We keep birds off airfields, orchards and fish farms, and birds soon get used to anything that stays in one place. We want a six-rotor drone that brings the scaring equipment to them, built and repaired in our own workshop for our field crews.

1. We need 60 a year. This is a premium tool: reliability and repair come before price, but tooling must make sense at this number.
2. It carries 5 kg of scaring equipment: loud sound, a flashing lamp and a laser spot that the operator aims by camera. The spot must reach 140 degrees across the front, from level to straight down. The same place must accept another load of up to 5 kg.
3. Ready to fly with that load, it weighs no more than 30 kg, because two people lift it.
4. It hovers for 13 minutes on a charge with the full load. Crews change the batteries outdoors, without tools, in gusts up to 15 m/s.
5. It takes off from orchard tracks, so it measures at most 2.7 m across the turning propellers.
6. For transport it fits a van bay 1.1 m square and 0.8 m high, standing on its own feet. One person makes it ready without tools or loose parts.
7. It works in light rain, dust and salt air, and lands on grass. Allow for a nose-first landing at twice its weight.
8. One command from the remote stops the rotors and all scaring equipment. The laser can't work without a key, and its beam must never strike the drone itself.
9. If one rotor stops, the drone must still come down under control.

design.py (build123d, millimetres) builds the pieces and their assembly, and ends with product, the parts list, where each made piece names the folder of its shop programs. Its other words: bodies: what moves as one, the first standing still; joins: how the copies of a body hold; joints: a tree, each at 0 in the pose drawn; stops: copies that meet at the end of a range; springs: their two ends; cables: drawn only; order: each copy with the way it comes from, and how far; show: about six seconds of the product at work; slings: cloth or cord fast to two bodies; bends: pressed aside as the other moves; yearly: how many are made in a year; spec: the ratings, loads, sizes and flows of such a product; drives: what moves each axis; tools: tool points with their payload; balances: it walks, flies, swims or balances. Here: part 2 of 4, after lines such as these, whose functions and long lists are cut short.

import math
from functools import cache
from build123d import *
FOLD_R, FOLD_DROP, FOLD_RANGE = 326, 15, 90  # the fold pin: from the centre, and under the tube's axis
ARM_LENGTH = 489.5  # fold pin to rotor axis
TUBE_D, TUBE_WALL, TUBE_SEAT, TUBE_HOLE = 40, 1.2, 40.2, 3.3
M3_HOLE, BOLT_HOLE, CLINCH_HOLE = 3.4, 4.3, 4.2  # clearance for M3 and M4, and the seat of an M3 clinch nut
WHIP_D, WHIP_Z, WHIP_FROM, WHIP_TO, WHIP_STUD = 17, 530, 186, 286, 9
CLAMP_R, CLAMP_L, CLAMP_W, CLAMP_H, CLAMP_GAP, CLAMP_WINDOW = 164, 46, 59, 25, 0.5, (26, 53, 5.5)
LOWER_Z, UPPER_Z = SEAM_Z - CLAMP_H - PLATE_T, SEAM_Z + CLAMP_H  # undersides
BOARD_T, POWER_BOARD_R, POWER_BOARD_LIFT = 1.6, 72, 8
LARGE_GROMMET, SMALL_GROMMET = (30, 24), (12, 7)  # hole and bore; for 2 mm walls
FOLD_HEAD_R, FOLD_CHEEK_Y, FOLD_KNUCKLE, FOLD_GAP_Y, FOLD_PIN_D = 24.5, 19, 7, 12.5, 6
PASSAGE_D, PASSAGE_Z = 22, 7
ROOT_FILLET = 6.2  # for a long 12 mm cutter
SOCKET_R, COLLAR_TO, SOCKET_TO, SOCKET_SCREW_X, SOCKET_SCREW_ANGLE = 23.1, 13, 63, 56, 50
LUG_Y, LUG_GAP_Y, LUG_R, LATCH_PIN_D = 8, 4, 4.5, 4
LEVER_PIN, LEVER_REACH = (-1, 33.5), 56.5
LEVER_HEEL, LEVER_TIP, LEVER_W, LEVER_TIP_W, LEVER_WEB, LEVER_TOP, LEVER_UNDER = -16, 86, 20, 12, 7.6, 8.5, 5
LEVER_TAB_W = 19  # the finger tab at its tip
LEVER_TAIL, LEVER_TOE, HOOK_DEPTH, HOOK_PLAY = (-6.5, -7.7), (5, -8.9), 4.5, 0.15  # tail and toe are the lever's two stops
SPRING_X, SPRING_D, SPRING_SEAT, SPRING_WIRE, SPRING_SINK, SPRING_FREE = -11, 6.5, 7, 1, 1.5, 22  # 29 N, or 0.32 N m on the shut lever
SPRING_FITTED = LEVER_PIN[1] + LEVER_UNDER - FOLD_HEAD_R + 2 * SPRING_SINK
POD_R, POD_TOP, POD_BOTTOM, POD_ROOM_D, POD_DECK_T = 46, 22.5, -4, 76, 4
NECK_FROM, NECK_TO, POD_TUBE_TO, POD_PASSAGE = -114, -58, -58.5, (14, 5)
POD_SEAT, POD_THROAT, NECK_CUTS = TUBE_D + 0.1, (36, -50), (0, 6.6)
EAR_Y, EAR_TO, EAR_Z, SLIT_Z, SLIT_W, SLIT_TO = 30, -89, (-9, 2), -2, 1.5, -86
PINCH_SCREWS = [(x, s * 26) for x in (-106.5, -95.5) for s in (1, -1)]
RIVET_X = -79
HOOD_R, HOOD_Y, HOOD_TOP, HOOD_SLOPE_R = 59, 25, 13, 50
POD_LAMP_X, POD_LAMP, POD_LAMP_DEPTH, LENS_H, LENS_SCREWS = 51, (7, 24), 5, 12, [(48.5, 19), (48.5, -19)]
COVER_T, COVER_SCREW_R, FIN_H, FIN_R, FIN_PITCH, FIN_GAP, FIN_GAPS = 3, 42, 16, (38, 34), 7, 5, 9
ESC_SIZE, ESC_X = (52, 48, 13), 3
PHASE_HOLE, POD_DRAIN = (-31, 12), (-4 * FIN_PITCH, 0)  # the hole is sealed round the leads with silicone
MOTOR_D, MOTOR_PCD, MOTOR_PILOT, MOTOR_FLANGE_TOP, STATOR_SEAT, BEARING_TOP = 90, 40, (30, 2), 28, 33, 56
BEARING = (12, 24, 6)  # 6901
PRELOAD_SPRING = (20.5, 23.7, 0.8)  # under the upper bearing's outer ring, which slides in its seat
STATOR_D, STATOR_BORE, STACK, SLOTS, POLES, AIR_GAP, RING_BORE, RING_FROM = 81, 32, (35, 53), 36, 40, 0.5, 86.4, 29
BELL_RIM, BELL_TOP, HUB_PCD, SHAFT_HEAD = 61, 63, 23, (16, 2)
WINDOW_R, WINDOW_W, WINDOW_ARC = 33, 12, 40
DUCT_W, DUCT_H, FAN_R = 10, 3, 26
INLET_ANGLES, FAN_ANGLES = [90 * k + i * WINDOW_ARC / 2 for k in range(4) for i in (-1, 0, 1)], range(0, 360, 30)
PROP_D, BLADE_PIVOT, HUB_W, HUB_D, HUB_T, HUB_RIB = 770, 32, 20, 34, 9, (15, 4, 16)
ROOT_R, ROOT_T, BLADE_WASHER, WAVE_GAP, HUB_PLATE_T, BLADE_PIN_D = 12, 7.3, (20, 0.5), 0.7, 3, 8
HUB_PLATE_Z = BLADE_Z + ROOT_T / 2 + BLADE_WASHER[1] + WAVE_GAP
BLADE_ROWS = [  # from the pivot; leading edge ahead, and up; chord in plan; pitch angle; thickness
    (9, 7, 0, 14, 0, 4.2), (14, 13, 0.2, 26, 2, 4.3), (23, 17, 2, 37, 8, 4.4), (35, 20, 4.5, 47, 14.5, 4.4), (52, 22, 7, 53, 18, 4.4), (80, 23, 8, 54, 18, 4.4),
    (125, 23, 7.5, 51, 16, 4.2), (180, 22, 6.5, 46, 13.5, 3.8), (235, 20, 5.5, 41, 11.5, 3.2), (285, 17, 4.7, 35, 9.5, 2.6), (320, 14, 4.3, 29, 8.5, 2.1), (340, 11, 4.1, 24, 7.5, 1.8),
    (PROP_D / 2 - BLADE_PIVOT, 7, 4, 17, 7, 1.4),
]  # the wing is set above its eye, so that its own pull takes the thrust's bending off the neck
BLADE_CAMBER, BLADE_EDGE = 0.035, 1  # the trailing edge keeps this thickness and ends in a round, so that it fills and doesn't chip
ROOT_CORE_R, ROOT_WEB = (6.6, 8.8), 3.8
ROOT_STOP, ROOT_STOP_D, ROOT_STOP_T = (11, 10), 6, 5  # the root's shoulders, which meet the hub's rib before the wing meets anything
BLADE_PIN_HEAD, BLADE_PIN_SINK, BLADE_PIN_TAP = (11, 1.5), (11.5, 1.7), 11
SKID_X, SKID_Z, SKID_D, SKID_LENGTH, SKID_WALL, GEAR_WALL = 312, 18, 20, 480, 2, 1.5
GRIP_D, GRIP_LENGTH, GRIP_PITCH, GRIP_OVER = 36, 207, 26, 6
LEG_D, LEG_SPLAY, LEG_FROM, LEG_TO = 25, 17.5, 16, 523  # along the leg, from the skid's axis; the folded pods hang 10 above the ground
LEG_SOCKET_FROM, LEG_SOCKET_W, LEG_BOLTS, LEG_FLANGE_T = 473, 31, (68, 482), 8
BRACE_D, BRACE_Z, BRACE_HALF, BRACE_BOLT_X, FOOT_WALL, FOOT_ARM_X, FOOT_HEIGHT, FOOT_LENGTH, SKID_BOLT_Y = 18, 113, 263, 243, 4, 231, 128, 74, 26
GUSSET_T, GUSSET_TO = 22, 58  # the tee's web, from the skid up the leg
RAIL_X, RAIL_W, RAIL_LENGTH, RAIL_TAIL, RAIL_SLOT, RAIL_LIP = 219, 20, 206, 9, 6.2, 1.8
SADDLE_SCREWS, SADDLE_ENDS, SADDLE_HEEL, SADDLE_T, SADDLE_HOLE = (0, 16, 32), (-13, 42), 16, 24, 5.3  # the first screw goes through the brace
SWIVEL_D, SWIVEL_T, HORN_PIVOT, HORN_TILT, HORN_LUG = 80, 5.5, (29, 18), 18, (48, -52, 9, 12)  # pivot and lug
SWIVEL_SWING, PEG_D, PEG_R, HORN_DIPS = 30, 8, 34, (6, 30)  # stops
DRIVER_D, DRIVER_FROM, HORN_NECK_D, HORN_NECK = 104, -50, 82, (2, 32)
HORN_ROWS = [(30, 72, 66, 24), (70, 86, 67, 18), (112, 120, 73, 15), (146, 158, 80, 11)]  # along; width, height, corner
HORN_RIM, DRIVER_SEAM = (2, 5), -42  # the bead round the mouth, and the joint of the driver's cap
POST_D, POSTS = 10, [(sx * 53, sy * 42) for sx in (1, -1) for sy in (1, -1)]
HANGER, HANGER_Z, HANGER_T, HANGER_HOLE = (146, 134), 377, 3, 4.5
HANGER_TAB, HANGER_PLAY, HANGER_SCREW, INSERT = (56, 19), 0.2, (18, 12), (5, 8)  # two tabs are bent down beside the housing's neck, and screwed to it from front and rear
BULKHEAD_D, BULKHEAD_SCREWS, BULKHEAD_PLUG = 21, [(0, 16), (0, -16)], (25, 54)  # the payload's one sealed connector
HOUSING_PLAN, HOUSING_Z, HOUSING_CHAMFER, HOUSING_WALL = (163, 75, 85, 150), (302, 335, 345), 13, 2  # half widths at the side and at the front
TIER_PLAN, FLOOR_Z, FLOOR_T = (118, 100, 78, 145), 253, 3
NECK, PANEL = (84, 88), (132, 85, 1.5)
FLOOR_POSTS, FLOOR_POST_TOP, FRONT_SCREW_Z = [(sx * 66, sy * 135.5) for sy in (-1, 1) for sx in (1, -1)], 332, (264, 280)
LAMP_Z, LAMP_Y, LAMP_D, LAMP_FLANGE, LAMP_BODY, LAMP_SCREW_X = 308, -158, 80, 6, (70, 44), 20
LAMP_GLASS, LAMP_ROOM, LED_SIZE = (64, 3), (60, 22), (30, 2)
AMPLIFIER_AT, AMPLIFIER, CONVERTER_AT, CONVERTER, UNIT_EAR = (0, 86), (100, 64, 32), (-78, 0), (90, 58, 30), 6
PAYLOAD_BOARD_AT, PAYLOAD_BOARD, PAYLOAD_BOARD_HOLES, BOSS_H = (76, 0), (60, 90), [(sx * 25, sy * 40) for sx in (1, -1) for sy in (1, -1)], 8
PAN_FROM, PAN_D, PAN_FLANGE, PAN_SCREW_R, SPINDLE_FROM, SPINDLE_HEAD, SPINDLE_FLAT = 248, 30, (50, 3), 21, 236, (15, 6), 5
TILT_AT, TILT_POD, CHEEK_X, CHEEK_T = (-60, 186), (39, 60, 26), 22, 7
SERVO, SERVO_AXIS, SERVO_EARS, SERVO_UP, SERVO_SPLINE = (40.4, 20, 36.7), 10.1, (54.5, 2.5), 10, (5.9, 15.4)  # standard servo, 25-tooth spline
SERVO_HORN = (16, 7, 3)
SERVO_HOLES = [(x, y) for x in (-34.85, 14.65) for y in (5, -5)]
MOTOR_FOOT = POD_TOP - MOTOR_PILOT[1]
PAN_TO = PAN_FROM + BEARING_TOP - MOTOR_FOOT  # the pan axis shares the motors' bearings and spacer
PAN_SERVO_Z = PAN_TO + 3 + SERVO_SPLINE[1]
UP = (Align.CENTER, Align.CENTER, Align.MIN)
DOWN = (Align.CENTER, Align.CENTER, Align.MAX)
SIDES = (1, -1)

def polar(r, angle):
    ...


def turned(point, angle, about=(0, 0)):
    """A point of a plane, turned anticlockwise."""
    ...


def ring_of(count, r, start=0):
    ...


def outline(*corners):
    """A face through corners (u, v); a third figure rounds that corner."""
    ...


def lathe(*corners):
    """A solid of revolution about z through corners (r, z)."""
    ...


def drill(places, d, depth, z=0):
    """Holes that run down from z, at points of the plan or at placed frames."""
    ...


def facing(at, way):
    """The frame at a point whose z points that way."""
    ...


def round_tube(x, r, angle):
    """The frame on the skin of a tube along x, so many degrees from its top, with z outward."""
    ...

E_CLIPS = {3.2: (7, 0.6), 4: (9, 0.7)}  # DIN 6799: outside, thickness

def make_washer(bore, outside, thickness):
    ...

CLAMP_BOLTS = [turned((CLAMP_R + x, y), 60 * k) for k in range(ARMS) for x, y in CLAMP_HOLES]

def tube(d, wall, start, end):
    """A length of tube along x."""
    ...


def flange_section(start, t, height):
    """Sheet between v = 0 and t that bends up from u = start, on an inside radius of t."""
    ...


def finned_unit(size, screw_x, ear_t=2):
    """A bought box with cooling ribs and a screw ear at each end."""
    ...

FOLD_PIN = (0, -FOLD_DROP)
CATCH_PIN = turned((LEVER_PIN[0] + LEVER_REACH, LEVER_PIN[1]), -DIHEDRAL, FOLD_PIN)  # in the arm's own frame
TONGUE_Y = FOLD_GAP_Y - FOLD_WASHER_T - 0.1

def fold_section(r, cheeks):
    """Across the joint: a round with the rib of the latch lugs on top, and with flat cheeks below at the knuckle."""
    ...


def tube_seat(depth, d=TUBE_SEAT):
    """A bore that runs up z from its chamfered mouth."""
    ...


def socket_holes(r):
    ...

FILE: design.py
def make_fold_socket():
    x, z = CATCH_PIN
    with BuildPart() as socket:
        with BuildSketch(Plane.YZ.offset(FOLD_KNUCKLE)):
            add(fold_section(FOLD_HEAD_R, True))
        extrude(amount=COLLAR_TO - FOLD_KNUCKLE)
        with BuildSketch(Plane.YZ.offset(COLLAR_TO)):
            add(fold_section(SOCKET_R, False))
        extrude(amount=SOCKET_TO - COLLAR_TO)
        with BuildSketch(Plane.XZ):
            add(outline((0, -30), (SOCKET_TO, -30), (SOCKET_TO, z + LUG_R, LUG_R), (x - LUG_R, z + LUG_R, LUG_R), (x - LUG_R - 6, FOLD_HEAD_R, ROOT_FILLET), (0, FOLD_HEAD_R)))
        extrude(amount=30, both=True, mode=Mode.INTERSECT)
        with BuildSketch(Plane.XZ):  # the tongue
            with Locations(FOLD_PIN):
                Circle(FOLD_KNUCKLE)
                Rectangle(FOLD_KNUCKLE, 2 * FOLD_KNUCKLE, align=(Align.MIN, Align.CENTER))
        extrude(amount=TONGUE_Y, both=True)
        with Locations((x, 0, FOLD_HEAD_R)):  # the hook's slot
            Box(40, 2 * LUG_GAP_Y, 20, align=UP, mode=Mode.SUBTRACT)
        with Locations(facing((SOCKET_TO, 0, 0), (-1, 0, 0))):
            add(tube_seat(SOCKET_TO - COLLAR_TO), mode=Mode.SUBTRACT)
        drill([facing((20, 0, PASSAGE_Z), (1, 0, 0))], PASSAGE_D, 20)
        drill([facing((0, 30, -FOLD_DROP), (0, 1, 0))], FOLD_PIN_D, 60)
        drill([facing((x, 30, z), (0, 1, 0))], LATCH_PIN_D, 60)
        drill(socket_holes(SOCKET_R), 3, 5)
    return socket.part


def make_fold_lever():
    """About its pin. The hook's flank stands square to the pull, so the arm's weight can't lift it; its ramp rides over the catch pin."""
    b, r = LEVER_REACH, LATCH_PIN_D / 2
    flank, knee, tip = b + r + HOOK_PLAY, b + 9, LEVER_TIP
    with BuildPart() as lever:
        with BuildSketch(Plane.XZ):  # the cap
            add(outline((LEVER_HEEL, LEVER_UNDER), (LEVER_HEEL, LEVER_TOP, 2), (knee + 2, LEVER_TOP, 30), (tip, 4, 1), (tip, 1, 1), (knee + 1, LEVER_UNDER, 30)))
        extrude(amount=LEVER_W / 2, both=True)
        with BuildSketch(Plane.XY.offset(-10)):
            half = [(LEVER_HEEL, LEVER_W / 2, 5), (26, LEVER_W / 2, 60), (knee, LEVER_TIP_W / 2, 20), (tip - 13, LEVER_TIP_W / 2, 4.5), (tip - 7, LEVER_TAB_W / 2, 2), (tip, LEVER_TAB_W / 2, 3)]
            add(outline(*half, *[(u, -v, f) for u, v, f in half[::-1]]))
        extrude(amount=20, mode=Mode.INTERSECT)
        with BuildSketch(Plane.XZ):  # the web, with tail, toe and hook
            add(outline((LEVER_TAIL[0], 7), (LEVER_TAIL[0], LEVER_TAIL[1]), (*LEVER_TOE, 3), (16, -2.5, 10), (b - 6, -2.5, 2), (b - r - 0.5, r, 1.6), (flank, r, 1.6), (flank, -HOOK_DEPTH, 0.5), (b + 6, -HOOK_DEPTH, 2), (knee + 4, 6), (knee, 7)))
        extrude(amount=LEVER_WEB / 2, both=True)
        drill([facing((0, 10, 0), (0, 1, 0))], LATCH_PIN_D, 20)
        drill([(SPRING_X, 0)], SPRING_SEAT, SPRING_SINK, LEVER_UNDER + SPRING_SINK)
    return lever.part


def pin_section(d, grip, groove, head):
    """A headed pin that hangs down z from its head, with the groove of its E-clip."""
    r, start = d / 2 - 0.02, -grip - 0.1
    end = start - E_CLIPS[groove][1] - 0.05
    return [(0, 1.5), (head / 2 - 0.4, 1.5), (head / 2, 1.1), (head / 2, 0), (r, 0), (r, start), (groove / 2, start), (groove / 2, end), (r, end), (r, end - 1), (r - 0.4, end - 1.4), (0, end - 1.4)]


FOLD_PIN_SIZES, LATCH_PIN_SIZES = (FOLD_PIN_D, 2 * FOLD_CHEEK_Y, 4, 9), (LATCH_PIN_D, 2 * LUG_Y, 3.2, 7)


def make_fold_pin():
    with BuildPart() as pin:
        add(lathe(*pin_section(*FOLD_PIN_SIZES)))
    return pin.part


def make_latch_pin():
    with BuildPart() as pin:
        add(lathe(*pin_section(*LATCH_PIN_SIZES)))
    return pin.part


def make_lever_spring():
    return make_washer(SPRING_D - 2 * SPRING_WIRE, SPRING_D, SPRING_FITTED)


ARM_TUBE_HOLES = socket_holes(TUBE_D / 2) + [round_tube(ARM_LENGTH + RIVET_X, TUBE_D / 2, 0)]


def make_arm_tube():
    with BuildPart() as arm:
        add(tube(TUBE_D, TUBE_WALL, COLLAR_TO, ARM_LENGTH + POD_TUBE_TO))
        drill(ARM_TUBE_HOLES, TUBE_HOLE, 4)
    return arm.part


# ---------------------------------------------------------------- pod and motor

MOTOR_SCREWS, COVER_SCREWS, HUB_SCREWS = ring_of(4, MOTOR_PCD / 2, 45), ring_of(4, COVER_SCREW_R, 45), ring_of(4, HUB_PCD / 2, 45)
COVER_TAP_DEPTH, NECK_FLAT = 8, POD_TOP * math.tan(math.pi / 8)


def hood_plan():
    with BuildSketch(mode=Mode.PRIVATE) as plan:
        Circle(HOOD_R)
        Rectangle(HOOD_R, 2 * HOOD_Y, align=(Align.MIN, Align.CENTER), mode=Mode.INTERSECT)
        fillet(plan.vertices().group_by(Axis.X)[1], 3)
    return plan.sketch


def make_pod_housing():
    with BuildPart() as pod:
        with BuildSketch(Plane.XY.offset(-POD_TOP)) as plan:
            Circle(POD_R)
            add(hood_plan())
            Rectangle(-NECK_FROM, 2 * POD_TOP, align=(Align.MAX, Align.CENTER))
            with Locations((EAR_TO, 0)):
                Rectangle(EAR_TO - NECK_FROM, 2 * EAR_Y, align=(Align.MAX, Align.CENTER))
            for x, y, r in ((-40, POD_TOP, 30), (38, HOOD_Y, 5.5), (EAR_TO, POD_TOP, 5.2), (EAR_TO, EAR_Y, 2), (NECK_FROM, EAR_Y, 2)):
                for s in SIDES:
                    fillet(plan.vertices().sort_by_distance((x, s * y, 0))[0], r)
        extrude(amount=2 * POD_TOP)
        with BuildSketch(Plane.YZ.offset(NECK_FROM)):  # the eight-sided neck with its clamp ears
            Rectangle(80, 60)
            RegularPolygon(POD_TOP, 8, major_radius=False, rotation=22.5, mode=Mode.SUBTRACT)
            with Locations((0, sum(EAR_Z) / 2)):
                Rectangle(80, EAR_Z[1] - EAR_Z[0], mode=Mode.SUBTRACT)
        extrude(amount=NECK_TO - NECK_FROM, mode=Mode.SUBTRACT)
        with Locations([Pos(NECK_TO, s * (POD_TOP - cut), up * (NECK_FLAT + cut)) * Rot(90 - 90 * up, 0, 0) for s in SIDES for up in SIDES for cut in NECK_CUTS]):
            add(lathe((0, 0.01), (10, 10.01), (10, 20), (0, 20)), mode=Mode.SUBTRACT)  # where the chamfers run out
        with BuildSketch(Plane.XY.offset(POD_BOTTOM)):  # the seat of cover and lens
            with Locations((-POD_R - 0.5, 0)):
                Rectangle(120, 110, align=(Align.MIN, Align.CENTER))
        extrude(amount=-POD_TOP, mode=Mode.SUBTRACT)
        with BuildSketch(Plane.XZ):  # the lamp's sloping hood
            add(outline((POD_R, POD_TOP), (POD_R, HOOD_TOP), (HOOD_SLOPE_R, HOOD_TOP), (HOOD_SLOPE_R + polar(12, -30)[0], HOOD_TOP + polar(12, -30)[1]), (HOOD_R + 2, POD_TOP)))
        add(revolve(axis=Axis.Z, revolution_arc=100, mode=Mode.PRIVATE).rotate(Axis.Z, -50), mode=Mode.SUBTRACT)
        with Locations(facing((NECK_FROM, 0, 0), (1, 0, 0))):
            add(tube_seat(POD_TUBE_TO - NECK_FROM, POD_SEAT), mode=Mode.SUBTRACT)
        with Locations(((NECK_FROM + SLIT_TO) / 2, 0, SLIT_Z)):
            Box(SLIT_TO - NECK_FROM, 80, SLIT_W, mode=Mode.SUBTRACT)
        drill([(0, 0)], POD_ROOM_D, POD_TOP - POD_DECK_T - POD_BOTTOM, POD_TOP - POD_DECK_T)
        drill([facing((POD_THROAT[1], 0, 0), (1, 0, 0))], POD_THROAT[0], 12)
        drill([facing((-30, 0, POD_PASSAGE[1]), (1, 0, 0))], POD_PASSAGE[0], 30)
        drill([(0, 0)], MOTOR_PILOT[0], POD_DECK_T, POD_TOP)
        drill([(PHASE_HOLE[0], 0)], PHASE_HOLE[1], POD_DECK_T, POD_TOP)
        drill(MOTOR_SCREWS, BOLT_HOLE, POD_DECK_T, POD_TOP)
        drill([(RIVET_X, 0)], TUBE_HOLE, 5, POD_TOP)
        drill(PINCH_SCREWS, M3_HOLE, EAR_Z[1] - SLIT_Z, EAR_Z[1])
        drill(PINCH_SCREWS, 3, SLIT_Z - EAR_Z[0], SLIT_Z)
        drill(COVER_SCREWS + LENS_SCREWS, 3, COVER_TAP_DEPTH, POD_BOTTOM + COVER_TAP_DEPTH)
        with BuildSketch(Plane.XY.offset(POD_BOTTOM)):  # the lamp board's pocket and its lead's groove
            with Locations((POD_LAMP_X, 0)):
                RectangleRounded(POD_LAMP[0] + 1, POD_LAMP[1] + 1, 2.1)
            with Locations((42, 0)):
                Rectangle(14, 5)
        extrude(amount=POD_LAMP_DEPTH, mode=Mode.SUBTRACT)
    return pod.part


def make_cable_bush():
    """Lines the pod's passage, snug round the leads in their braid; its flange lies on z = 0."""
    r, bore = POD_PASSAGE[0] / 2, 5.7
    with BuildPart() as bush:
        add(lathe((bore, 1.5), (r + 1.5, 1.5), (r + 1.5, 0), (r + 0.1, 0), (r + 0.1, -10), (r - 0.5, -12), (bore, -12)))
    return bush.part


COVER_SECTION = [(0, 0), (POD_R, 0), (POD_R, 0.5 - COVER_T), (POD_R - 0.5, -COVER_T), (FIN_R[0], -COVER_T), (FIN_R[1], -COVER_T - FIN_H), (0, -COVER_T - FIN_H)]


def make_pod_cover():
    """The speed controller's heat sink; its inner face is z = 0."""
    with BuildPart() as cover:
        add(lathe(*COVER_SECTION))
        with Locations((0, 0, -COVER_T)):
            with GridLocations(FIN_PITCH, 1, FIN_GAPS, 1):
                Box(FIN_GAP, 2 * POD_R, FIN_H, align=DOWN, mode=Mode.SUBTRACT)
        drill([*COVER_SCREWS, POD_DRAIN], M3_HOLE, COVER_T)
    return cover.part


def make_speed_controller():
    length, width, height = ESC_SIZE
    with BuildPart() as controller:
        with BuildSketch():
            RectangleRounded(length, width, 8)
        extrude(amount=height - 4)
        with Locations([Pos(12, y, height - 4) * Rot(0, 90, 0) for y in (-6, 6)]):  # capacitors
            Cylinder(4, 20)
    return controller.part


def make_pod_lens():
    """Its seat is z = 0."""
    with BuildPart() as lens:
        with BuildSketch():
            add(hood_plan())
            Circle(POD_R + 0.4, mode=Mode.SUBTRACT)
        extrude(amount=-LENS_H)
        add(lathe((0, 0), (HOOD_R, 0), (HOOD_R - 1, -LENS_H, 5), (0, -LENS_H)), mode=Mode.INTERSECT)
        with Locations([(x, y, -3) for x, y in LENS_SCREWS]):
            Cylinder(3.4, LENS_H, align=DOWN, mode=Mode.SUBTRACT)
        drill(LENS_SCREWS, 3.2, 3)
    return lens.part


def make_pod_lamp_board():
    with BuildPart() as board:
        with BuildSketch():
            RectangleRounded(*POD_LAMP, 2)
        extrude(amount=BOARD_T)
    return board.part


def bearing_seats(low, high):
    """The corners of a bore with a 6901 seat at each end, from top to bottom. The lower bearing locates the shaft; the upper one floats on a spring."""
    r, free, width = BEARING[1] / 2 - 0.005, BEARING[1] / 2 + 0.005, BEARING[2]  # M7 and H7
    floor = high - width - PRELOAD_SPRING[2]
    return [(free + 0.3, high), (free, high - 0.3), (free, floor), (r - 1.5, floor), (r - 1.5, low + width), (r, low + width), (r, low + 0.3), (r + 0.3, low)]


def spacer_section():
    bore, r, length = BEARING[0] / 2 + 0.05, 7.5, BEARING_TOP - MOTOR_FOOT - 2 * BEARING[2]
    return [(bore + 0.3, 0), (r, 0), (r, length), (bore + 0.3, length), (bore, length - 0.3), (bore, 0.3)]


def make_bearing_spacer():
    with BuildPart() as spacer:
        add(lathe(*spacer_section()))
    return spacer.part


def motor_base_section():
    pilot, tube_r, r = MOTOR_PILOT[0] / 2 - 0.02, STATOR_BORE / 2 - 0.02, MOTOR_D / 2
    return [(pilot - 0.4, MOTOR_FOOT), (pilot, MOTOR_FOOT + 0.4), (pilot, POD_TOP), (r, POD_TOP), (r, MOTOR_FLANGE_TOP), (25, MOTOR_FLANGE_TOP), (25, STATOR_SEAT), (tube_r, STATOR_SEAT),
            (tube_r, BEARING_TOP - 0.5), (tube_r - 0.5, BEARING_TOP), *bearing_seats(MOTOR_FOOT, BEARING_TOP)]


def air_ducts(start, angles):
    """The plan of channels that run from a radius out through the motor's rim."""
    with BuildSketch(mode=Mode.PRIVATE) as ducts:
        with Locations([Rot(0, 0, angle) * Pos((start + MOTOR_D / 2) / 2, 0) for angle in angles]):
            SlotCenterToCenter(MOTOR_D / 2 - start, DUCT_W)
    return ducts.sketch


def make_motor_base():
    with BuildPart() as base:
        add(lathe(*motor_base_section()))
        with BuildSketch(Plane.XY.offset(POD_TOP)):  # windows for air and the phase leads
            for k in range(4):
                SlotArc(Edge.make_circle(WINDOW_R, start_angle=90 * k - WINDOW_ARC / 2, end_angle=90 * k + WINDOW_ARC / 2), WINDOW_W)
        extrude(amount=MOTOR_FLANGE_TOP - POD_TOP, mode=Mode.SUBTRACT)
        extrude(Pos(0, 0, POD_TOP) * air_ducts(WINDOW_R, INLET_ANGLES), amount=DUCT_H, mode=Mode.SUBTRACT)  # the inlets also drain the windows
        drill(MOTOR_SCREWS, 4, STATOR_SEAT - POD_TOP, STATOR_SEAT)
    return base.part


TOOTH_W, YOKE_R, SHOE_T = 2.6, 27, 1.5


def make_stator():
    with BuildPart() as core:
        with BuildSketch(Plane.XY.offset(STACK[0])):
            Circle(STATOR_D / 2)
            slot = outline(*[(u, s * (u * math.tan(math.pi / SLOTS) - w)) for s, row in ((1, 1), (-1, -1)) for u, w in [(YOKE_R, TOOTH_W / 2), (STATOR_D / 2 - SHOE_T, TOOTH_W / 2), (STATOR_D / 2 - SHOE_T, 2.6), (STATOR_D / 2 + 1, 2.8)][::row]])
            with PolarLocations(0, SLOTS, 180 / SLOTS):
                add(slot, mode=Mode.SUBTRACT)
        extrude(amount=STACK[1] - STACK[0])
        with Locations((0, 0, STATOR_SEAT)):
            Cylinder(17.8, STACK[0] - STATOR_SEAT, align=UP)
        drill([(0, 0)], STATOR_BORE, 30, STACK[1])
    return core.part


def make_winding():
    height = STACK[1] - STACK[0]
    with BuildPart(mode=Mode.PRIVATE) as coil:
        with BuildSketch(Plane.YZ.offset(YOKE_R + 0.6)):
            SlotOverall(height + 5, 4.5, rotation=90)
            Rectangle(TOOTH_W + 0.1, height, mode=Mode.SUBTRACT)
        extrude(amount=10.8)
    with BuildPart() as winding:
        with Locations((0, 0, STACK[0] + height / 2)):
            with PolarLocations(0, SLOTS):
                add(coil.part)
        with Locations((0, 0, STACK[0] - 3.5)):  # the phase connections
            add(make_washer(58, 66, 2))
    return winding.part


def make_magnet_ring():
    with BuildPart() as ring:
        with Locations((0, 0, RING_FROM)):
            add(make_washer(RING_BORE, MOTOR_D, BEARING_TOP - RING_FROM))
        with Locations((0, 0, STACK[0])):
            with PolarLocations(STATOR_D / 2 + AIR_GAP, POLES):
                Box(2.6, 5.2, STACK[1] - STACK[0], align=(Align.MIN, Align.CENTER, Align.MIN))
    return ring.part


def bell_section():
    r, lip, bore, under = MOTOR_D / 2, RING_BORE / 2 - 0.02, BEARING[0] / 2, BEARING_TOP + 1
    return [(bore + 0.3, BELL_TOP), (HUB_D / 2, BELL_TOP), (r - 1, BELL_RIM), (r, BELL_RIM - 1), (r, BEARING_TOP), (lip, BEARING_TOP), (lip, BEARING_TOP - 1.7), (lip - 0.3, BEARING_TOP - 2), (lip - 2, BEARING_TOP - 2), (lip - 2, under),
            (7.5, under), (7.5, BEARING_TOP), (bore, BEARING_TOP), (bore, BELL_TOP - 0.3)]


def make_motor_bell():
    with BuildPart() as bell:
        add(lathe(*bell_section()))
        extrude(Pos(0, 0, BEARING_TOP + DUCT_H) * air_ducts(FAN_R, FAN_ANGLES), amount=-2 * DUCT_H, mode=Mode.SUBTRACT)
        drill(HUB_SCREWS, 4, BELL_TOP - BEARING_TOP, BELL_TOP)
    return bell.part


END_TAP_DEPTH, END_DRAW = 12, 0.4  # each shaft ends this much short, so that its screw draws the inner rings and their spacer tight
SHAFT_FROM, SPINDLE_END = MOTOR_FOOT + END_DRAW, SPINDLE_FROM + END_DRAW


def motor_shaft_section():
    r, press, head = BEARING[0] / 2, BEARING[0] / 2 + 0.012, SHAFT_HEAD[0] / 2 - 0.02
    top = BELL_TOP + SHAFT_HEAD[1]
    return [(0, SHAFT_FROM), (r - 0.4, SHAFT_FROM), (r, SHAFT_FROM + 0.4), (r, BEARING_TOP), (press, BEARING_TOP), (press, BELL_TOP), (head, BELL_TOP), (head, top - 0.4), (head - 0.4, top), (0, top)]


def make_motor_shaft():
    with BuildPart() as shaft:
        add(lathe(*motor_shaft_section()))
        drill([(0, 0)], 5, END_TAP_DEPTH, SHAFT_FROM + END_TAP_DEPTH)
    return shaft.part


# ---------------------------------------------------------------- propeller

BLADE_PIVOTS = [(s * BLADE_PIVOT, 0) for s in SIDES]
HUB_SINK, HUB_SINK_D, HUB_PLATE_HOLE, HUB_RECESS = 5, 7.5, BLADE_PIN_D + 0.05, BELL_TOP + SHAFT_HEAD[1] + 0.3


def make_propeller_hub():
    with BuildPart() as hub:
        with BuildSketch(Plane.XY.offset(BELL_TOP)) as plan:
            SlotCenterToCenter(2 * BLADE_PIVOT, HUB_W)
            Circle(HUB_D / 2)
            fillet(plan.vertices().filter_by(lambda v: abs(v.X) < HUB_D / 2 - 1), 5.5)
        extrude(amount=HUB_T)
        with BuildSketch(Plane.XY.offset(BELL_TOP + HUB_T)):  # the ribs carry the top plate
            with Locations([(s * HUB_RIB[0], 0) for s in SIDES]):
                RectangleRounded(*HUB_RIB[1:], 1.5)
        extrude(amount=HUB_PLATE_Z - BELL_TOP - HUB_T)
        drill(HUB_SCREWS, BOLT_HOLE, HUB_T, BELL_TOP + HUB_T)
        drill(HUB_SCREWS, HUB_SINK_D, HUB_SINK, BELL_TOP + HUB_T)
        drill(BLADE_PIVOTS, BLADE_PIN_D, HUB_T, BELL_TOP + HUB_T)
        drill(BLADE_PIVOTS, *BLADE_PIN_SINK, BELL_TOP + BLADE_PIN_SINK[1])
        drill([(0, 0)], SHAFT_HEAD[0], HUB_RECESS - BELL_TOP, HUB_RECESS)
    return hub.part


def blade_pin_section():
    r, press, head = BLADE_PIN_D / 2 - 0.01, BLADE_PIN_D / 2 + 0.015, BLADE_PIN_HEAD[0] / 2
    seat, face, top = BELL_TOP + BLADE_PIN_SINK[1], BELL_TOP + HUB_T, HUB_PLATE_Z + HUB_PLATE_T
    foot = seat - BLADE_PIN_HEAD[1]
    return [(0, top), (r - 0.3, top), (r, top - 0.3), (r, face), (press, face), (press, seat), (head, seat), (head, foot + 0.3), (head - 0.3, foot), (0, foot)]


def make_blade_pin():
    """Pressed through the hub from below. It carries the blade between hub and plate; the screw seats on its end and only keeps the plate on."""
    with BuildPart() as pin:
        add(lathe(*blade_pin_section()))
        drill([(0, 0)], 5, BLADE_PIN_TAP, HUB_PLATE_Z + HUB_PLATE_T)
    return pin.part


def make_hub_plate():
    with BuildPart() as plate:
        with BuildSketch():
            SlotCenterToCenter(2 * BLADE_PIVOT, HUB_W)
        extrude(amount=HUB_PLATE_T)
        drill(BLADE_PIVOTS, HUB_PLATE_HOLE, HUB_PLATE_T, HUB_PLATE_T)
    return plate.part


def make_root_washer():
    return make_washer(BLADE_PIN_D + 0.2, *BLADE_WASHER)


def airfoil(row, side):
    """The upper (1) or lower (-1) line of a blade's section, from the leading to the trailing edge."""
    x, ahead, up, chord, pitch, thickness = row
    slope = math.tan(math.radians(pitch))
    points = []
    for k in range(11):
        u = (1 - math.cos(math.pi * k / 10)) / 2
        land = BLADE_EDGE * (4 * u * (1 - u)) ** (0.25 if u < 0.5 else 0.05)
        swell = 2.6 * math.sqrt(u) * (1 - u) * (thickness - BLADE_EDGE) + land
        camber = BLADE_CAMBER * min(pitch / 7, 1) * chord * 4 * u * (1 - u)
        points.append(Vector(x, ahead - u * chord, up - slope * u * chord + camber + side * swell / 2))
    noses = [Vector(0, -chord / 60, side * thickness / 6), Vector(0, -chord / 300, -side * BLADE_EDGE)]
    return Edge.make_spline(points, tangents=noses if side else None, parameters=list(range(11)), scale=False)


def blade_wing():
    """Lofted through stations that lie on fair curves between the rows."""
    spans, count = [math.sqrt(row[0]) for row in BLADE_ROWS], 20
    curves = [Edge.make_spline([(span, row[column]) for span, row in zip(spans, BLADE_ROWS)], parameters=spans) for column in range(1, 6)]
    stations = [spans[0] + (spans[-1] - spans[0]) * k / count for k in range(1, count)]
    between = [(span ** 2, *[curve.find_intersection_points(Edge.make_line((span, -9), (span, 99)))[0].Y for curve in curves]) for span in stations]
    return Solid.make_loft([Wire([airfoil(row, 1), airfoil(row, -1)]) for row in (BLADE_ROWS[0], *between, BLADE_ROWS[-1])])


def blade_root():
    """The eye, cored out from both faces; its rim is crowned, and so draws both ways from the parting."""
    r, h, bore = ROOT_R, ROOT_T / 2, BLADE_PIN_D / 2 + 0.08
    inner, outer = ROOT_CORE_R
    core = [(outer, h), (outer - 0.3, ROOT_WEB / 2), (inner + 0.3, ROOT_WEB / 2), (inner, h)]
    with BuildPart(mode=Mode.PRIVATE) as eye:
        with BuildSketch(Plane.XZ):
            with BuildLine():
                rim = ThreePointArc((r - 0.8, -h), (r, 0), (r - 0.8, h))
                Polyline(rim @ 1, *core, (bore, h), (bore, -h), *[(u, -v) for u, v in core[::-1]], rim @ 0)
            make_face()
        revolve(axis=Axis.Z)
        with BuildSketch():
            with Locations((ROOT_STOP[0], 0)):
                SlotCenterToCenter(2 * ROOT_STOP[1], ROOT_STOP_D, rotation=90)
            Circle(outer + 1, mode=Mode.SUBTRACT)
        extrude(amount=ROOT_STOP_T / 2, both=True, taper=2)
        split(bisect_by=Plane.YZ.offset(0.25 - r), keep=Keep.TOP)  # the gate's land
    return eye.part


@cache
def make_blade_ccw():
    with BuildPart() as blade:
        add(blade_wing())
        add(blade_root())
    return blade.part


def make_blade_cw():
    with BuildPart() as blade:
        add(mirror(make_blade_ccw(), Plane.XZ, mode=Mode.PRIVATE))
    return blade.part


# ---------------------------------------------------------------- landing gear

LEG = Pos(SKID_X, 0, SKID_Z) * Rot(0, -90 - LEG_SPLAY, 0)  # x runs up the right leg


def on_leg(along, out=0):
    """The x and z of a point beside the right leg's axis."""
    return turned((SKID_X + out, SKID_Z + along), LEG_SPLAY, (SKID_X, SKID_Z))


def across(d, *places):
    """Where cross bolts enter a tube along x."""
    return [facing((x, d / 2, 0), (0, 1, 0)) for x in places]


LEG_HOLES, SKID_HOLES, BRACE_HOLES = across(LEG_D, *LEG_BOLTS), across(SKID_D, SKID_BOLT_Y), across(BRACE_D, BRACE_BOLT_X, -BRACE_BOLT_X)
RAIL_HOLES = [Pos(s * RAIL_X, 0, BRACE_D / 2) for s in SIDES]


def make_leg():
    with BuildPart() as leg:
        add(tube(LEG_D, GEAR_WALL, LEG_FROM, LEG_TO))
        drill(LEG_HOLES, BOLT_HOLE, LEG_D)
    return leg.part


def make_skid():
    with BuildPart() as skid:
        add(tube(SKID_D, SKID_WALL, -SKID_LENGTH / 2, SKID_LENGTH / 2))
        drill(SKID_HOLES, BOLT_HOLE, SKID_D)
    return skid.part


def make_brace():
    with BuildPart() as brace:
        add(tube(BRACE_D, GEAR_WALL, -BRACE_HALF, BRACE_HALF))
        drill(BRACE_HOLES, BOLT_HOLE, BRACE_D)
        drill(RAIL_HOLES, SADDLE_HOLE, BRACE_D)
    return brace.part


def make_skid_sleeve():
    """A ribbed foam grip; its outer end is z = 0."""
    r, bore = GRIP_D / 2, SKID_D / 2 - 0.3
    grooves = [(r - sink, -GRIP_PITCH * k + dz) for k in range(1, 8) for sink, dz in ((0, 4), (1.5, 2), (1.5, -2), (0, -4))]
    with BuildPart() as sleeve:
        add(lathe((bore, 0), (r, 0, 4), *grooves, (r, -GRIP_LENGTH, 4), (bore, -GRIP_LENGTH)))
    return sleeve.part


LEG_FLANGE = (CLAMP_R - 27, WHIP_FROM)
WHIP_TAP_DEPTH, LEG_SEAT, LEG_VENT = 12, LEG_D + 0.15, 12


def make_leg_socket():
    half, under = LEG_SOCKET_W / 2, LOWER_Z - LEG_FLANGE_T
    with BuildPart() as socket:
        with BuildSketch(Plane.XZ):
            add(outline((*on_leg(LEG_SOCKET_FROM, -half), 2), (*on_leg(LEG_SOCKET_FROM, half), 2), (*on_leg(LEG_TO - 16, half), ROOT_FILLET), (WHIP_FROM, WHIP_Z - 8, 2), (WHIP_FROM, LOWER_Z), (LEG_FLANGE[0], LOWER_Z), (LEG_FLANGE[0], SKID_Z + (SKID_X - half / polar(1, LEG_SPLAY)[0] - LEG_FLANGE[0]) / math.tan(math.radians(LEG_SPLAY)))))
        extrude(amount=half, both=True)
        with Locations((sum(LEG_FLANGE) / 2, 0, under)):
            Box(LEG_FLANGE[1] - LEG_FLANGE[0], CLAMP_W, LEG_FLANGE_T, align=UP)
        with Locations(LEG * facing((LEG_SOCKET_FROM, 0, 0), (1, 0, 0))):
            add(tube_seat(LEG_TO - LEG_SOCKET_FROM, LEG_SEAT), mode=Mode.SUBTRACT)
        drill([LEG * facing((LEG_TO - 1, 0, 0), (-1, 0, 0))], LEG_VENT, 40)
        drill([LEG * facing((LEG_BOLTS[1], LEG_D, 0), (0, 1, 0))], BOLT_HOLE, 2 * LEG_D)
        drill(CLAMP_BOLTS[:4], 4, LEG_FLANGE_T, LOWER_Z)
        drill([facing((WHIP_FROM, 0, WHIP_Z), (1, 0, 0))], 8, WHIP_TAP_DEPTH)
        drill([facing((WHIP_FROM, 0, WHIP_Z), (1, 0, 0))], 6.8, 60)  # the antenna's lead
    return socket.part


def make_skid_tee():
    """The tee that joins leg, skid and brace."""
    along_skid, along_brace, along_leg = facing((SKID_X, -FOOT_LENGTH / 2, SKID_Z), (0, 1, 0)), facing((FOOT_ARM_X, 0, BRACE_Z), (1, 0, 0)), LEG * facing((FOOT_HEIGHT, 0, 0), (-1, 0, 0))
    with BuildPart() as foot:
        for place, d, length in ((along_skid, SKID_D, FOOT_LENGTH), (along_brace, BRACE_D, 49), (along_leg, LEG_D, FOOT_HEIGHT - 4)):
            r = d / 2 + FOOT_WALL
            with Locations(place):
                add(lathe((0, 0), (r - 1.5, 0), (r, 3), (r, length - 3), (r - 1.5, length), (0, length)))
        with BuildSketch(Plane(LEG)):
            foot_half, top_half = FOOT_LENGTH / 2 - 4, LEG_D / 2 - 1
            add(outline((0, -foot_half), (LEG_FROM, -foot_half, 10), (GUSSET_TO, -top_half), (GUSSET_TO, top_half), (LEG_FROM, foot_half, 10), (0, foot_half)))
        extrude(amount=GUSSET_T / 2, both=True)
        for place, d, depth in ((along_skid, SKID_D, FOOT_LENGTH), (along_brace, BRACE_D, BRACE_HALF - FOOT_ARM_X), (along_leg, LEG_D, FOOT_HEIGHT - LEG_FROM)):
            with Locations(place):
                add(tube_seat(depth, d + 0.3), mode=Mode.SUBTRACT)
        drill([LEG * facing((LEG_BOLTS[0], 30, 0), (0, 1, 0)), facing((BRACE_BOLT_X, 30, BRACE_Z), (0, 1, 0)), facing((SKID_X + 30, SKID_BOLT_Y, SKID_Z), (1, 0, 0))], 4.4, 60)
    return foot.part


# ---------------------------------------------------------------- horns

def rail_section():
    """A 20 x 20 profile with four 6 mm slots."""
    h, lip, mouth = RAIL_W / 2, RAIL_W / 2 - RAIL_LIP, RAIL_SLOT / 2
    side = [(h, 0.5 - h), (h, -mouth), (lip, -mouth), (lip, -5.5), (6.6, -5.5), (4, -2.9), (4, 2.9), (6.6, 5.5), (lip, 5.5), (lip, mouth), (h, mouth), (h, h - 0.5)]
    return [turned(p, 90 * k) for k in range(4) for p in side]


RAIL_CORE = 4.2


def make_horn_rail():
    with BuildPart() as rail:
        with BuildSketch(Plane.YZ.offset(-RAIL_TAIL)):
            add(outline(*rail_section()))
            Circle(RAIL_CORE / 2, mode=Mode.SUBTRACT)
        extrude(amount=RAIL_LENGTH)
    return rail.part

def make_slot_nut():
    """Slot 6, M5; it bears on the lips at z = 0, and runs along x."""
    with BuildPart() as nut:
        with BuildSketch(Plane.YZ):
            add(outline((-2.9, 1.2), (-2.9, 0), (-5, 0), (-5, -1.6), (-3.2, -3.4), (3.2, -3.4), (5, -1.6), (5, 0), (2.9, 0), (2.9, 1.2)))
        extrude(amount=6, both=True)
        Hole(2.5)
    return nut.part


def make_rail_saddle():
    """Stands on its heel, and draws the brace against the rail's end; about the brace's axis, which runs along y."""
    (toe, back), seat = SADDLE_ENDS, BRACE_D / 2
    top, under, heel = seat - 0.6, seat - SADDLE_T, back - SADDLE_HEEL
    with BuildPart() as saddle:
        with BuildSketch(Plane.XZ):
            add(outline((toe, top), (toe, under, 4), (back, under, 1.5), (back, seat), (heel, seat), (heel, top)))
            with Locations((0, BRACE_D / 2)):
                SlotCenterToCenter(BRACE_D, BRACE_D, rotation=90, mode=Mode.SUBTRACT)
        extrude(amount=RAIL_W / 2, both=True)
        drill([(x, 0) for x in SADDLE_SCREWS], SADDLE_HOLE + 0.2, SADDLE_T, seat)
    return saddle.part


def make_horn_swivel():
    x, z = HORN_PIVOT
    half = HORN_LUG[3] / 2
    with BuildPart() as swivel:
        with BuildSketch():
            Circle(SWIVEL_D / 2)
            for middle in (90, 180, 270):
                SlotArc(Edge.make_circle(23, start_angle=middle - 14, end_angle=middle + 14), 18, mode=Mode.SUBTRACT)
            Circle(2.7, mode=Mode.SUBTRACT)
        extrude(amount=SWIVEL_T)
        for s in SIDES:
            with BuildSketch(Plane.XZ.offset(s * (half + 2.5))):
                add(outline((x - 14, 1), (x - 8, z + 8, 6), (x + 8, z + 8, 7), (x + 8, 1)))
                with Locations(HORN_PIVOT):
                    Circle(3.2, mode=Mode.SUBTRACT)
            extrude(amount=2.5, both=True)
        with BuildSketch(Plane.XZ):  # the horn's lug leans on these bars at its highest and its lowest
            add(outline(*[turned((x - HORN_LUG[2] - u, z + v), -HORN_DIPS[0], HORN_PIVOT) for u, v in ((0, 8), (4, 8), (4, 1 - z), (0, 1 - z))]))
            add(outline(*[turned((x + HORN_LUG[2] + u, z + v), -HORN_DIPS[1], HORN_PIVOT) for u, v in ((0, 0), (0, 8), (4, 8), (7, -9))], (x + 5, 1)))
        extrude(amount=half + 5, both=True)
        peg = SWIVEL_SWING + math.degrees(math.asin((RAIL_W + PEG_D) / 2 / PEG_R))
        with Locations([polar(PEG_R, 90 + s * peg) for s in SIDES]):  # these meet the rail's sides
            Cylinder(PEG_D / 2, 6, align=DOWN)
    return swivel.part


def make_horn():
    """A re-entrant siren horn with its compression driver, along x."""
    x, z, r, width = HORN_LUG
    with BuildPart() as horn:
        for along, w, h, corner in HORN_ROWS:
            with BuildSketch(Plane.YZ.offset(along)):
                RectangleRounded(w, h, corner)
        loft()
        with BuildSketch(Plane.YZ.offset(along)):
            RectangleRounded(w + 2 * HORN_RIM[0], h + 2 * HORN_RIM[0], corner + HORN_RIM[0])
        extrude(amount=-HORN_RIM[1])
        with BuildSketch(Plane.XZ):
            with Locations((x, z + 12)):
                SlotCenterToCenter(24, 2 * r, rotation=90)
            with Locations((x, z)):
                Circle(3.2, mode=Mode.SUBTRACT)
        extrude(amount=width / 2, both=True)
        for along, w, h, corner in HORN_ROWS:
            with BuildSketch(Plane.YZ.offset(along + 0.5)):
                RectangleRounded(w - 7, h - 6, corner - 3)
        loft(mode=Mode.SUBTRACT)
        with Locations(Rot(0, 90, 0)):
            add(lathe((0, DRIVER_FROM), (DRIVER_D / 2, DRIVER_FROM, 5), (DRIVER_D / 2, HORN_NECK[0], 3), (HORN_NECK_D / 2, HORN_NECK[0]), (HORN_NECK_D / 2, HORN_NECK[1], 4), (14, HORN_NECK[1]), (22, 105, 12), (0, 122)))
            with Locations((0, 0, DRIVER_SEAM)):
                add(make_washer(DRIVER_D - 1.6, DRIVER_D + 1, 1), mode=Mode.SUBTRACT)
    return horn.part


# ---------------------------------------------------------------- payload

POST_TAP_DEPTH, POST_LENGTH = 11, LOWER_Z - HANGER_Z - HANGER_T


def make_payload_post():
    r, length = POST_D / 2, POST_LENGTH
    with BuildPart() as post:
        add(lathe((0, 0), (r - 0.5, 0), (r, 0.5), (r, length - 0.5), (r - 0.5, length), (0, length)))
        for z in (POST_TAP_DEPTH, length):
            drill([(0, 0)], 4, POST_TAP_DEPTH, z)
    return post.part


HANGER_BEND = NECK[1] / 2 + HANGER_PLAY + 2 * HANGER_T


def hanger_screws(y):
    return [facing((sx * HANGER_SCREW[0], sy * y, HANGER_Z - HANGER_SCREW[1]), (0, sy, 0)) for sy in SIDES for sx in SIDES]


def hanger_frame():
    width, relief = HANGER_TAB[0], HANGER_T + 0.5
    with BuildSketch(mode=Mode.PRIVATE) as frame:
        RectangleRounded(*HANGER, 10)
        RectangleRounded(width + 2 * relief, 2 * (HANGER_BEND + relief), 1.5, mode=Mode.SUBTRACT)
        with Locations([(0, s * (HANGER_BEND + relief / 2)) for s in SIDES]):
            Rectangle(width, relief)
        with Locations([(s * POSTS[0][0], 0) for s in SIDES]):
            RectangleRounded(18, 52, 8, mode=Mode.SUBTRACT)
        with Locations(POSTS):
            Circle(HANGER_HOLE / 2, mode=Mode.SUBTRACT)
    return frame.sketch


def make_hanger_plate():
    with BuildPart() as plate:
        extrude(hanger_frame(), amount=HANGER_T)
        for s in SIDES:
            with BuildSketch(Plane(origin=(0, s * HANGER_BEND, HANGER_T), x_dir=(0, -s, 0), z_dir=(s, 0, 0))):
                add(flange_section(0, HANGER_T, HANGER_T + HANGER_TAB[1]))
            extrude(amount=HANGER_TAB[0] / 2, both=True)
        drill([Pos(0, 0, -HANGER_Z) * place for place in hanger_screws(HANGER_BEND)], HANGER_HOLE, 3 * HANGER_T)
    return plate.part


def make_payload_socket():
    """Its flange lies on z = 0, on its own gasket."""
    r = BULKHEAD_D / 2 - 0.5
    with BuildPart() as socket:
        with BuildSketch():
            Ellipse(14, 21)
        extrude(amount=3)
        add(lathe((0, -15), (r, -15), (r, 13), (r - 2, 13), (r - 2, 11), (0, 11)))
        drill(BULKHEAD_SCREWS, 3.2, 3, 3)
    return socket.part


def make_payload_plug():
    """Its coupling ring hangs below z = 0, the socket's face."""
    r, bore, length = BULKHEAD_PLUG[0] / 2, BULKHEAD_D / 2 - 0.5, BULKHEAD_PLUG[1]
    with BuildPart() as plug:
        add(lathe((0, 0), (bore, 0), (bore, -7), (r, -7), (r, 8, 1), (r - 2.5, 8), (r - 2.5, length - 21), (r - 1.5, length - 21), (r - 1.5, length - 7, 4), (0, length - 7)))
    return plug.part


def make_key_switch():
    """With its key taken out; the bezel lies on z = 0."""
    with BuildPart() as switch:
        add(lathe((0, -20), (5, -20), (5, -10), (KEY_D / 2, -10), (KEY_D / 2, 0), (8, 0), (7, 2.5), (0, 2.5)))
        with Locations((0, 0, 2.5)):
            Box(6, 1.5, 6, align=DOWN, mode=Mode.SUBTRACT)
    return switch.part


def make_key_switch_nut():
    with BuildPart() as nut:
        with BuildSketch():
            RegularPolygon(8, 6, major_radius=False)
        extrude(amount=3)
        Hole(KEY_D / 2)
    return nut.part


def octagon(plan, inset=0):
    side_x, side_y, front_x, front_y = plan
    cut = inset * math.tan(math.pi / 8)
    quarter = [(side_x - inset, side_y - cut), (front_x - cut, front_y - inset)]
    half = quarter + [(-x, y) for x, y in quarter[::-1]]
    return outline(*half, *[(-x, -y) for x, y in half])


def housing_form(inset):
    low, brim, top = HOUSING_Z
    with BuildPart(mode=Mode.PRIVATE) as form:
        loft([Pos(0, 0, z) * octagon(HOUSING_PLAN, inset + step) for z, step in ((low + inset, 0), (brim - inset / 3, 0), (top - inset, HOUSING_CHAMFER - inset / 2))], ruled=True)
        extrude(Pos(0, 0, FLOOR_Z + FLOOR_T - inset) * octagon(TIER_PLAN, inset), amount=low - FLOOR_Z + 2 * inset)
        with BuildSketch(Plane.XY.offset(brim)):
            RectangleRounded(NECK[0] - 2 * inset, NECK[1] - 2 * inset, 10 - inset)
        extrude(amount=HANGER_Z - brim - 5 * inset)
    return form.part


LAMP = Pos(0, LAMP_Y, LAMP_Z) * Rot(90, 0, 0)  # z looks forward from the seat of the lamp's flange
LAMP_SCREWS = [facing((s * LAMP_SCREW_X, LAMP_Y + LAMP_BODY[1] + 3, LAMP_Z), (0, 1, 0)) for s in SIDES]
FRONT_SCREWS = [facing((x, -TIER_PLAN[3], z), (0, -1, 0)) for x, _ in FLOOR_POSTS[:2] for z in FRONT_SCREW_Z]
HORN_PORTS = [facing((s * TIER_PLAN[0], 60, 284), (s, 0, 0)) for s in SIDES]
KEY_SWITCH, KEY_D = facing((TIER_PLAN[0], -70, 280), (1, 0, 0)), 12
LAMP_RIB = 10  # round the lamp's fins its cup is cut away to two ribs
VENTS = [(x, 288) for x in range(-42, 43, 12)]


def lamp_flue():
    """The room in which air passes the lamp's fins, from the floor's slots up to the roof."""
    with BuildPart(mode=Mode.PRIVATE) as flue:
        with BuildSketch(Plane(LAMP).offset(LAMP_FINS[-1] - 1)):
            Circle(LAMP_D / 2 + 3)
            Rectangle(2 * LAMP_D, LAMP_RIB, mode=Mode.SUBTRACT)
        extrude(amount=LAMP_FINS[0] - LAMP_FINS[-1] + LAMP_FIN_GAP + 2)
        split(bisect_by=Plane.XY.offset(HOUSING_Z[2] - HOUSING_WALL), keep=Keep.BOTTOM)
    return flue.part


def make_payload_housing():
    top = HOUSING_Z[2]
    with BuildPart() as housing:
        add(housing_form(0))
        with Locations((0, HOUSING_CHAMFER - HOUSING_PLAN[3], top - 1)):  # the raised front panel
            Box(PANEL[0], PANEL[1], PANEL[2] + 1, align=(Align.CENTER, Align.MIN, Align.MIN))
        add(housing_form(HOUSING_WALL), mode=Mode.SUBTRACT)
        with Locations(LAMP):
            add(lathe((0, 0), (LAMP_D / 2 + 2, 0), (LAMP_D / 2 + 2, -24), (LAMP_BODY[0] / 2 + 3, -30), (LAMP_BODY[0] / 2 + 3, -LAMP_BODY[1] - 3), (0, -LAMP_BODY[1] - 3)))
            Cylinder(LAMP_BODY[0] / 2 + 0.3, LAMP_BODY[1], align=DOWN, mode=Mode.SUBTRACT)
            Cylinder(12, LAMP_BODY[1] + 4, align=DOWN, mode=Mode.SUBTRACT)
        add(lamp_flue(), mode=Mode.SUBTRACT)
        with Locations([(x, y, FLOOR_POST_TOP) for x, y in FLOOR_POSTS]):
            Cylinder(6, top - FLOOR_POST_TOP - 1.7, align=UP)
        drill(FLOOR_POSTS, 7, 13, FLOOR_POST_TOP + 16)
        drill(FLOOR_POSTS, 3.3, 4, FLOOR_POST_TOP + 3)
        with Locations(hanger_screws(NECK[1] / 2)):
            Cylinder(6, INSERT[1] + 4, align=DOWN)
        drill(hanger_screws(NECK[1] / 2), INSERT[0], INSERT[1] + 1.5)
        drill([(0, 0)], BULKHEAD_D, 11, HANGER_Z)
        drill(BULKHEAD_SCREWS, 2.3, 8, HANGER_Z)
        drill([KEY_SWITCH], KEY_D + 0.4, 3)
        drill(LAMP_SCREWS, 4.5, 4)
        drill(FRONT_SCREWS, 3.3, 3)
        drill(HORN_PORTS, SMALL_GROMMET[0], 3)
        with BuildSketch(Plane.XZ.offset(-TIER_PLAN[3])):
            with Locations([(x, z - 10) for x, z in VENTS]):
                SlotOverall(28, 5, rotation=90)
        extrude(amount=3, mode=Mode.SUBTRACT)
    return housing.part


FLOOR_TOP = FLOOR_Z + FLOOR_T
PAN_SCREWS = ring_of(3, PAN_SCREW_R, 60)
UNIT_SCREWS = [(AMPLIFIER_AT[0] + s * (AMPLIFIER[0] / 2 + UNIT_EAR), AMPLIFIER_AT[1]) for s in SIDES] + [(CONVERTER_AT[0], CONVERTER_AT[1] + s * (CONVERTER[0] / 2 + UNIT_EAR)) for s in SIDES]
BOARD_SCREWS = [(PAYLOAD_BOARD_AT[0] + x, PAYLOAD_BOARD_AT[1] + y) for x, y in PAYLOAD_BOARD_HOLES]
HEAD_PORT = (0, 40)


def servo_window():
    with BuildSketch(mode=Mode.PRIVATE) as window:
        with Locations((SERVO_AXIS - SERVO[0] / 2, 0)):
            Rectangle(SERVO[0] + 0.6, SERVO[1] + 0.6)
    return window.sketch


def make_payload_floor():
    deck = PAN_SERVO_Z - SERVO_EARS[1]
    with BuildPart() as floor:
        extrude(Pos(0, 0, FLOOR_Z) * octagon(TIER_PLAN), amount=FLOOR_T)
        with Locations([(x, y, FLOOR_TOP) for x, y in FLOOR_POSTS]):
            Box(11, 2 * (TIER_PLAN[3] - HOUSING_WALL - FLOOR_POSTS[-1][1]), FLOOR_POST_TOP - FLOOR_TOP, align=UP)
        with Locations([(x, y, FLOOR_TOP) for x, y in UNIT_SCREWS + BOARD_SCREWS]):
            Cylinder(4, BOSS_H, align=UP)
        with Locations((0, 0, FLOOR_TOP)):  # the tower of the pan bearing and its servo
            Cylinder(PAN_FLANGE[0] / 2, BOSS_H, align=UP)
            Cylinder(PAN_D / 2 + 4, deck - FLOOR_TOP, align=UP)
            with Locations((SERVO_AXIS - SERVO[0] / 2, 0, 0)):
                Box(SERVO_EARS[0] + 4, SERVO[1] + 6, deck - FLOOR_TOP, align=UP)
        extrude(Pos(0, 0, deck) * servo_window(), amount=PAN_TO + 1 - deck, mode=Mode.SUBTRACT)
        drill([(0, 0)], PAN_D + 0.3, PAN_TO + 2 - FLOOR_Z, PAN_TO + 2)
        drill(SERVO_HOLES, 2.3, 9, deck)
        drill(PAN_SCREWS, 2.3, 9, FLOOR_Z + 9)
        drill(UNIT_SCREWS + BOARD_SCREWS, 2.3, BOSS_H + 1, FLOOR_TOP + BOSS_H)
        drill(FLOOR_POSTS, 2.3, 9, FLOOR_POST_TOP)
        drill(FRONT_SCREWS, 2.3, 12)
        drill([HEAD_PORT], 14, FLOOR_T, FLOOR_TOP)
        with BuildSketch(Plane.XY.offset(FLOOR_Z)):  # air comes in under amplifier, converter and lamp, and leaves by the rear vents
            with Locations(Pos(*AMPLIFIER_AT), Pos(*CONVERTER_AT) * Rot(0, 0, 90), Pos(0, LAMP_Y + 38)):
                with GridLocations(14, 1, 5, 1):
                    SlotOverall(36, 4, rotation=90)
        extrude(amount=FLOOR_T, mode=Mode.SUBTRACT)
    return floor.part


def lamp_section():
    r, body, length = LAMP_D / 2, LAMP_BODY[0] / 2, LAMP_BODY[1]
    glass, room = LAMP_GLASS[0] / 2 + 0.3, LAMP_ROOM[0] / 2
    return [(2.5, -length), (body - 1, -length), (body, 1 - length), (body, 0), (r, 0), (r, LAMP_FLANGE - 1.5), (r - 1.5, LAMP_FLANGE), (glass, LAMP_FLANGE), (glass, LAMP_FLANGE - LAMP_GLASS[1] - 0.5),
            (room, LAMP_FLANGE - LAMP_GLASS[1] - 0.5), (room, LAMP_FLANGE - LAMP_ROOM[1]), (2.5, LAMP_FLANGE - LAMP_ROOM[1])]


LAMP_FINS, LAMP_FIN_ROOT, LAMP_FIN_GAP = (-23, -29, -35, -41), 23.5, 4


def make_lamp_body():
    with BuildPart() as body:
        add(lathe(*lamp_section()))
        with Locations([(0, 0, z) for z in LAMP_FINS]):
            add(make_washer(2 * LAMP_FIN_ROOT, LAMP_D, LAMP_FIN_GAP), mode=Mode.SUBTRACT)
        drill([(s * LAMP_SCREW_X, 0) for s in SIDES], 4, POST_TAP_DEPTH, POST_TAP_DEPTH - LAMP_BODY[1])
    return body.part


def make_lamp_led():
    with BuildPart() as led:
        Cylinder(LED_SIZE[0] / 2, LED_SIZE[1], align=UP)
    return led.part


def make_lamp_reflector():
    r, height = LAMP_ROOM[0] / 2 - 0.1, LAMP_ROOM[1] - LAMP_GLASS[1] - 0.5
    with BuildPart() as reflector:
        add(lathe((LED_SIZE[0] / 2 + 0.2, 0), (LED_SIZE[0] / 2 + 3, 0), (r, height - 2), (r, height), (r - 1, height), (LED_SIZE[0] / 2 + 0.2, 1)))
    return reflector.part


def make_lamp_glass():
    with BuildPart() as glass:
        Cylinder(LAMP_GLASS[0] / 2, LAMP_GLASS[1], align=UP)
    return glass.part


def make_amplifier():
    return finned_unit(AMPLIFIER, AMPLIFIER[0] / 2 + UNIT_EAR)


def make_converter():
    return finned_unit(CONVERTER, CONVERTER[0] / 2 + UNIT_EAR)


def make_payload_board():
    with BuildPart() as board:
        with BuildSketch():
            RectangleRounded(*PAYLOAD_BOARD, 3)
        extrude(amount=BOARD_T)
        drill(PAYLOAD_BOARD_HOLES, 3.2, BOARD_T, BOARD_T)
    return board.part


def pan_housing_section():
    r, flange, under = PAN_D / 2, PAN_FLANGE[0] / 2, FLOOR_Z - PAN_FLANGE[1]
    return [(r, PAN_FROM), (r, under), (flange, under), (flange, FLOOR_Z), (r, FLOOR_Z), (r, PAN_TO - 0.5), (r - 0.5, PAN_TO), *bearing_seats(PAN_FROM, PAN_TO)]


def make_pan_housing():
    with BuildPart() as housing:
        add(lathe(*pan_housing_section()))
        drill(PAN_SCREWS, M3_HOLE, PAN_FLANGE[1], FLOOR_Z)
    return housing.part


HORN_SLOT, HORN_SLOT_DEPTH, FLAT_LENGTH = SERVO_HORN[1] + 0.05, 3.5, 9


def spindle_section():
    r, head, top = BEARING[0] / 2, SPINDLE_HEAD[0] / 2, PAN_TO + SPINDLE_HEAD[1]
    return [(0, SPINDLE_END), (r - 0.4, SPINDLE_END), (r, SPINDLE_END + 0.4), (r, PAN_TO), (head, PAN_TO), (head, top - 0.4), (head - 0.4, top), (0, top)]


def make_pan_spindle():
    with BuildPart() as spindle:
        add(lathe(*spindle_section()))
        drill([(0, 0)], 5, END_TAP_DEPTH, SPINDLE_END + END_TAP_DEPTH)
        with Locations((0, 0, PAN_TO + SPINDLE_HEAD[1])):
            Box(20, HORN_SLOT, HORN_SLOT_DEPTH, align=DOWN, mode=Mode.SUBTRACT)
        with Locations((SPINDLE_FLAT, 0, SPINDLE_FROM)):  # the flat that turns the head
            Box(5, 20, FLAT_LENGTH, align=(Align.MIN, Align.CENTER, Align.MIN), mode=Mode.SUBTRACT)
    return spindle.part


def make_servo_case():
    length, width, height = SERVO
    with BuildPart() as case:
        with Locations((SERVO_AXIS - length / 2, 0, SERVO_UP)):
            Box(length, width, height, align=DOWN)
        fillet(case.edges().filter_by(Axis.Z), 1)
        with Locations((SERVO_AXIS - length / 2, 0, 0)):
            Box(SERVO_EARS[0], width, SERVO_EARS[1], align=UP)
        with Locations((0, 0, SERVO_UP)):
            Cylinder(6.5, 1.6, align=UP)
        drill(SERVO_HOLES, 4.4, SERVO_EARS[1], SERVO_EARS[1])
        drill([(0, 0)], SERVO_SPLINE[0] + 0.1, 4, SERVO_UP + 1.6)
    return case.part


def make_servo_output():
    """The spline with its two-armed horn, which drives through a slot."""
    with BuildPart() as output:
        with Locations((0, 0, SERVO_SPLINE[1])):
            Cylinder(SERVO_SPLINE[0] / 2, SERVO_SPLINE[1] - SERVO_UP + 2.4, align=DOWN)
        with BuildSketch(Plane.XY.offset(SERVO_SPLINE[1])):
            SlotOverall(*SERVO_HORN[:2])
        extrude(amount=-SERVO_HORN[2])
    return output.part


TILT_SERVO = Plane(origin=(CHEEK_X + CHEEK_T + SERVO_EARS[1], *TILT_AT), x_dir=(0, -1, 0), z_dir=(-1, 0, 0)).location
TILT_SLEEVE, TILT_PIVOT = (3.2, 5, 8), facing((-TILT_POD[0] / 2, 0, 0), (-1, 0, 0))  # opposite the servo
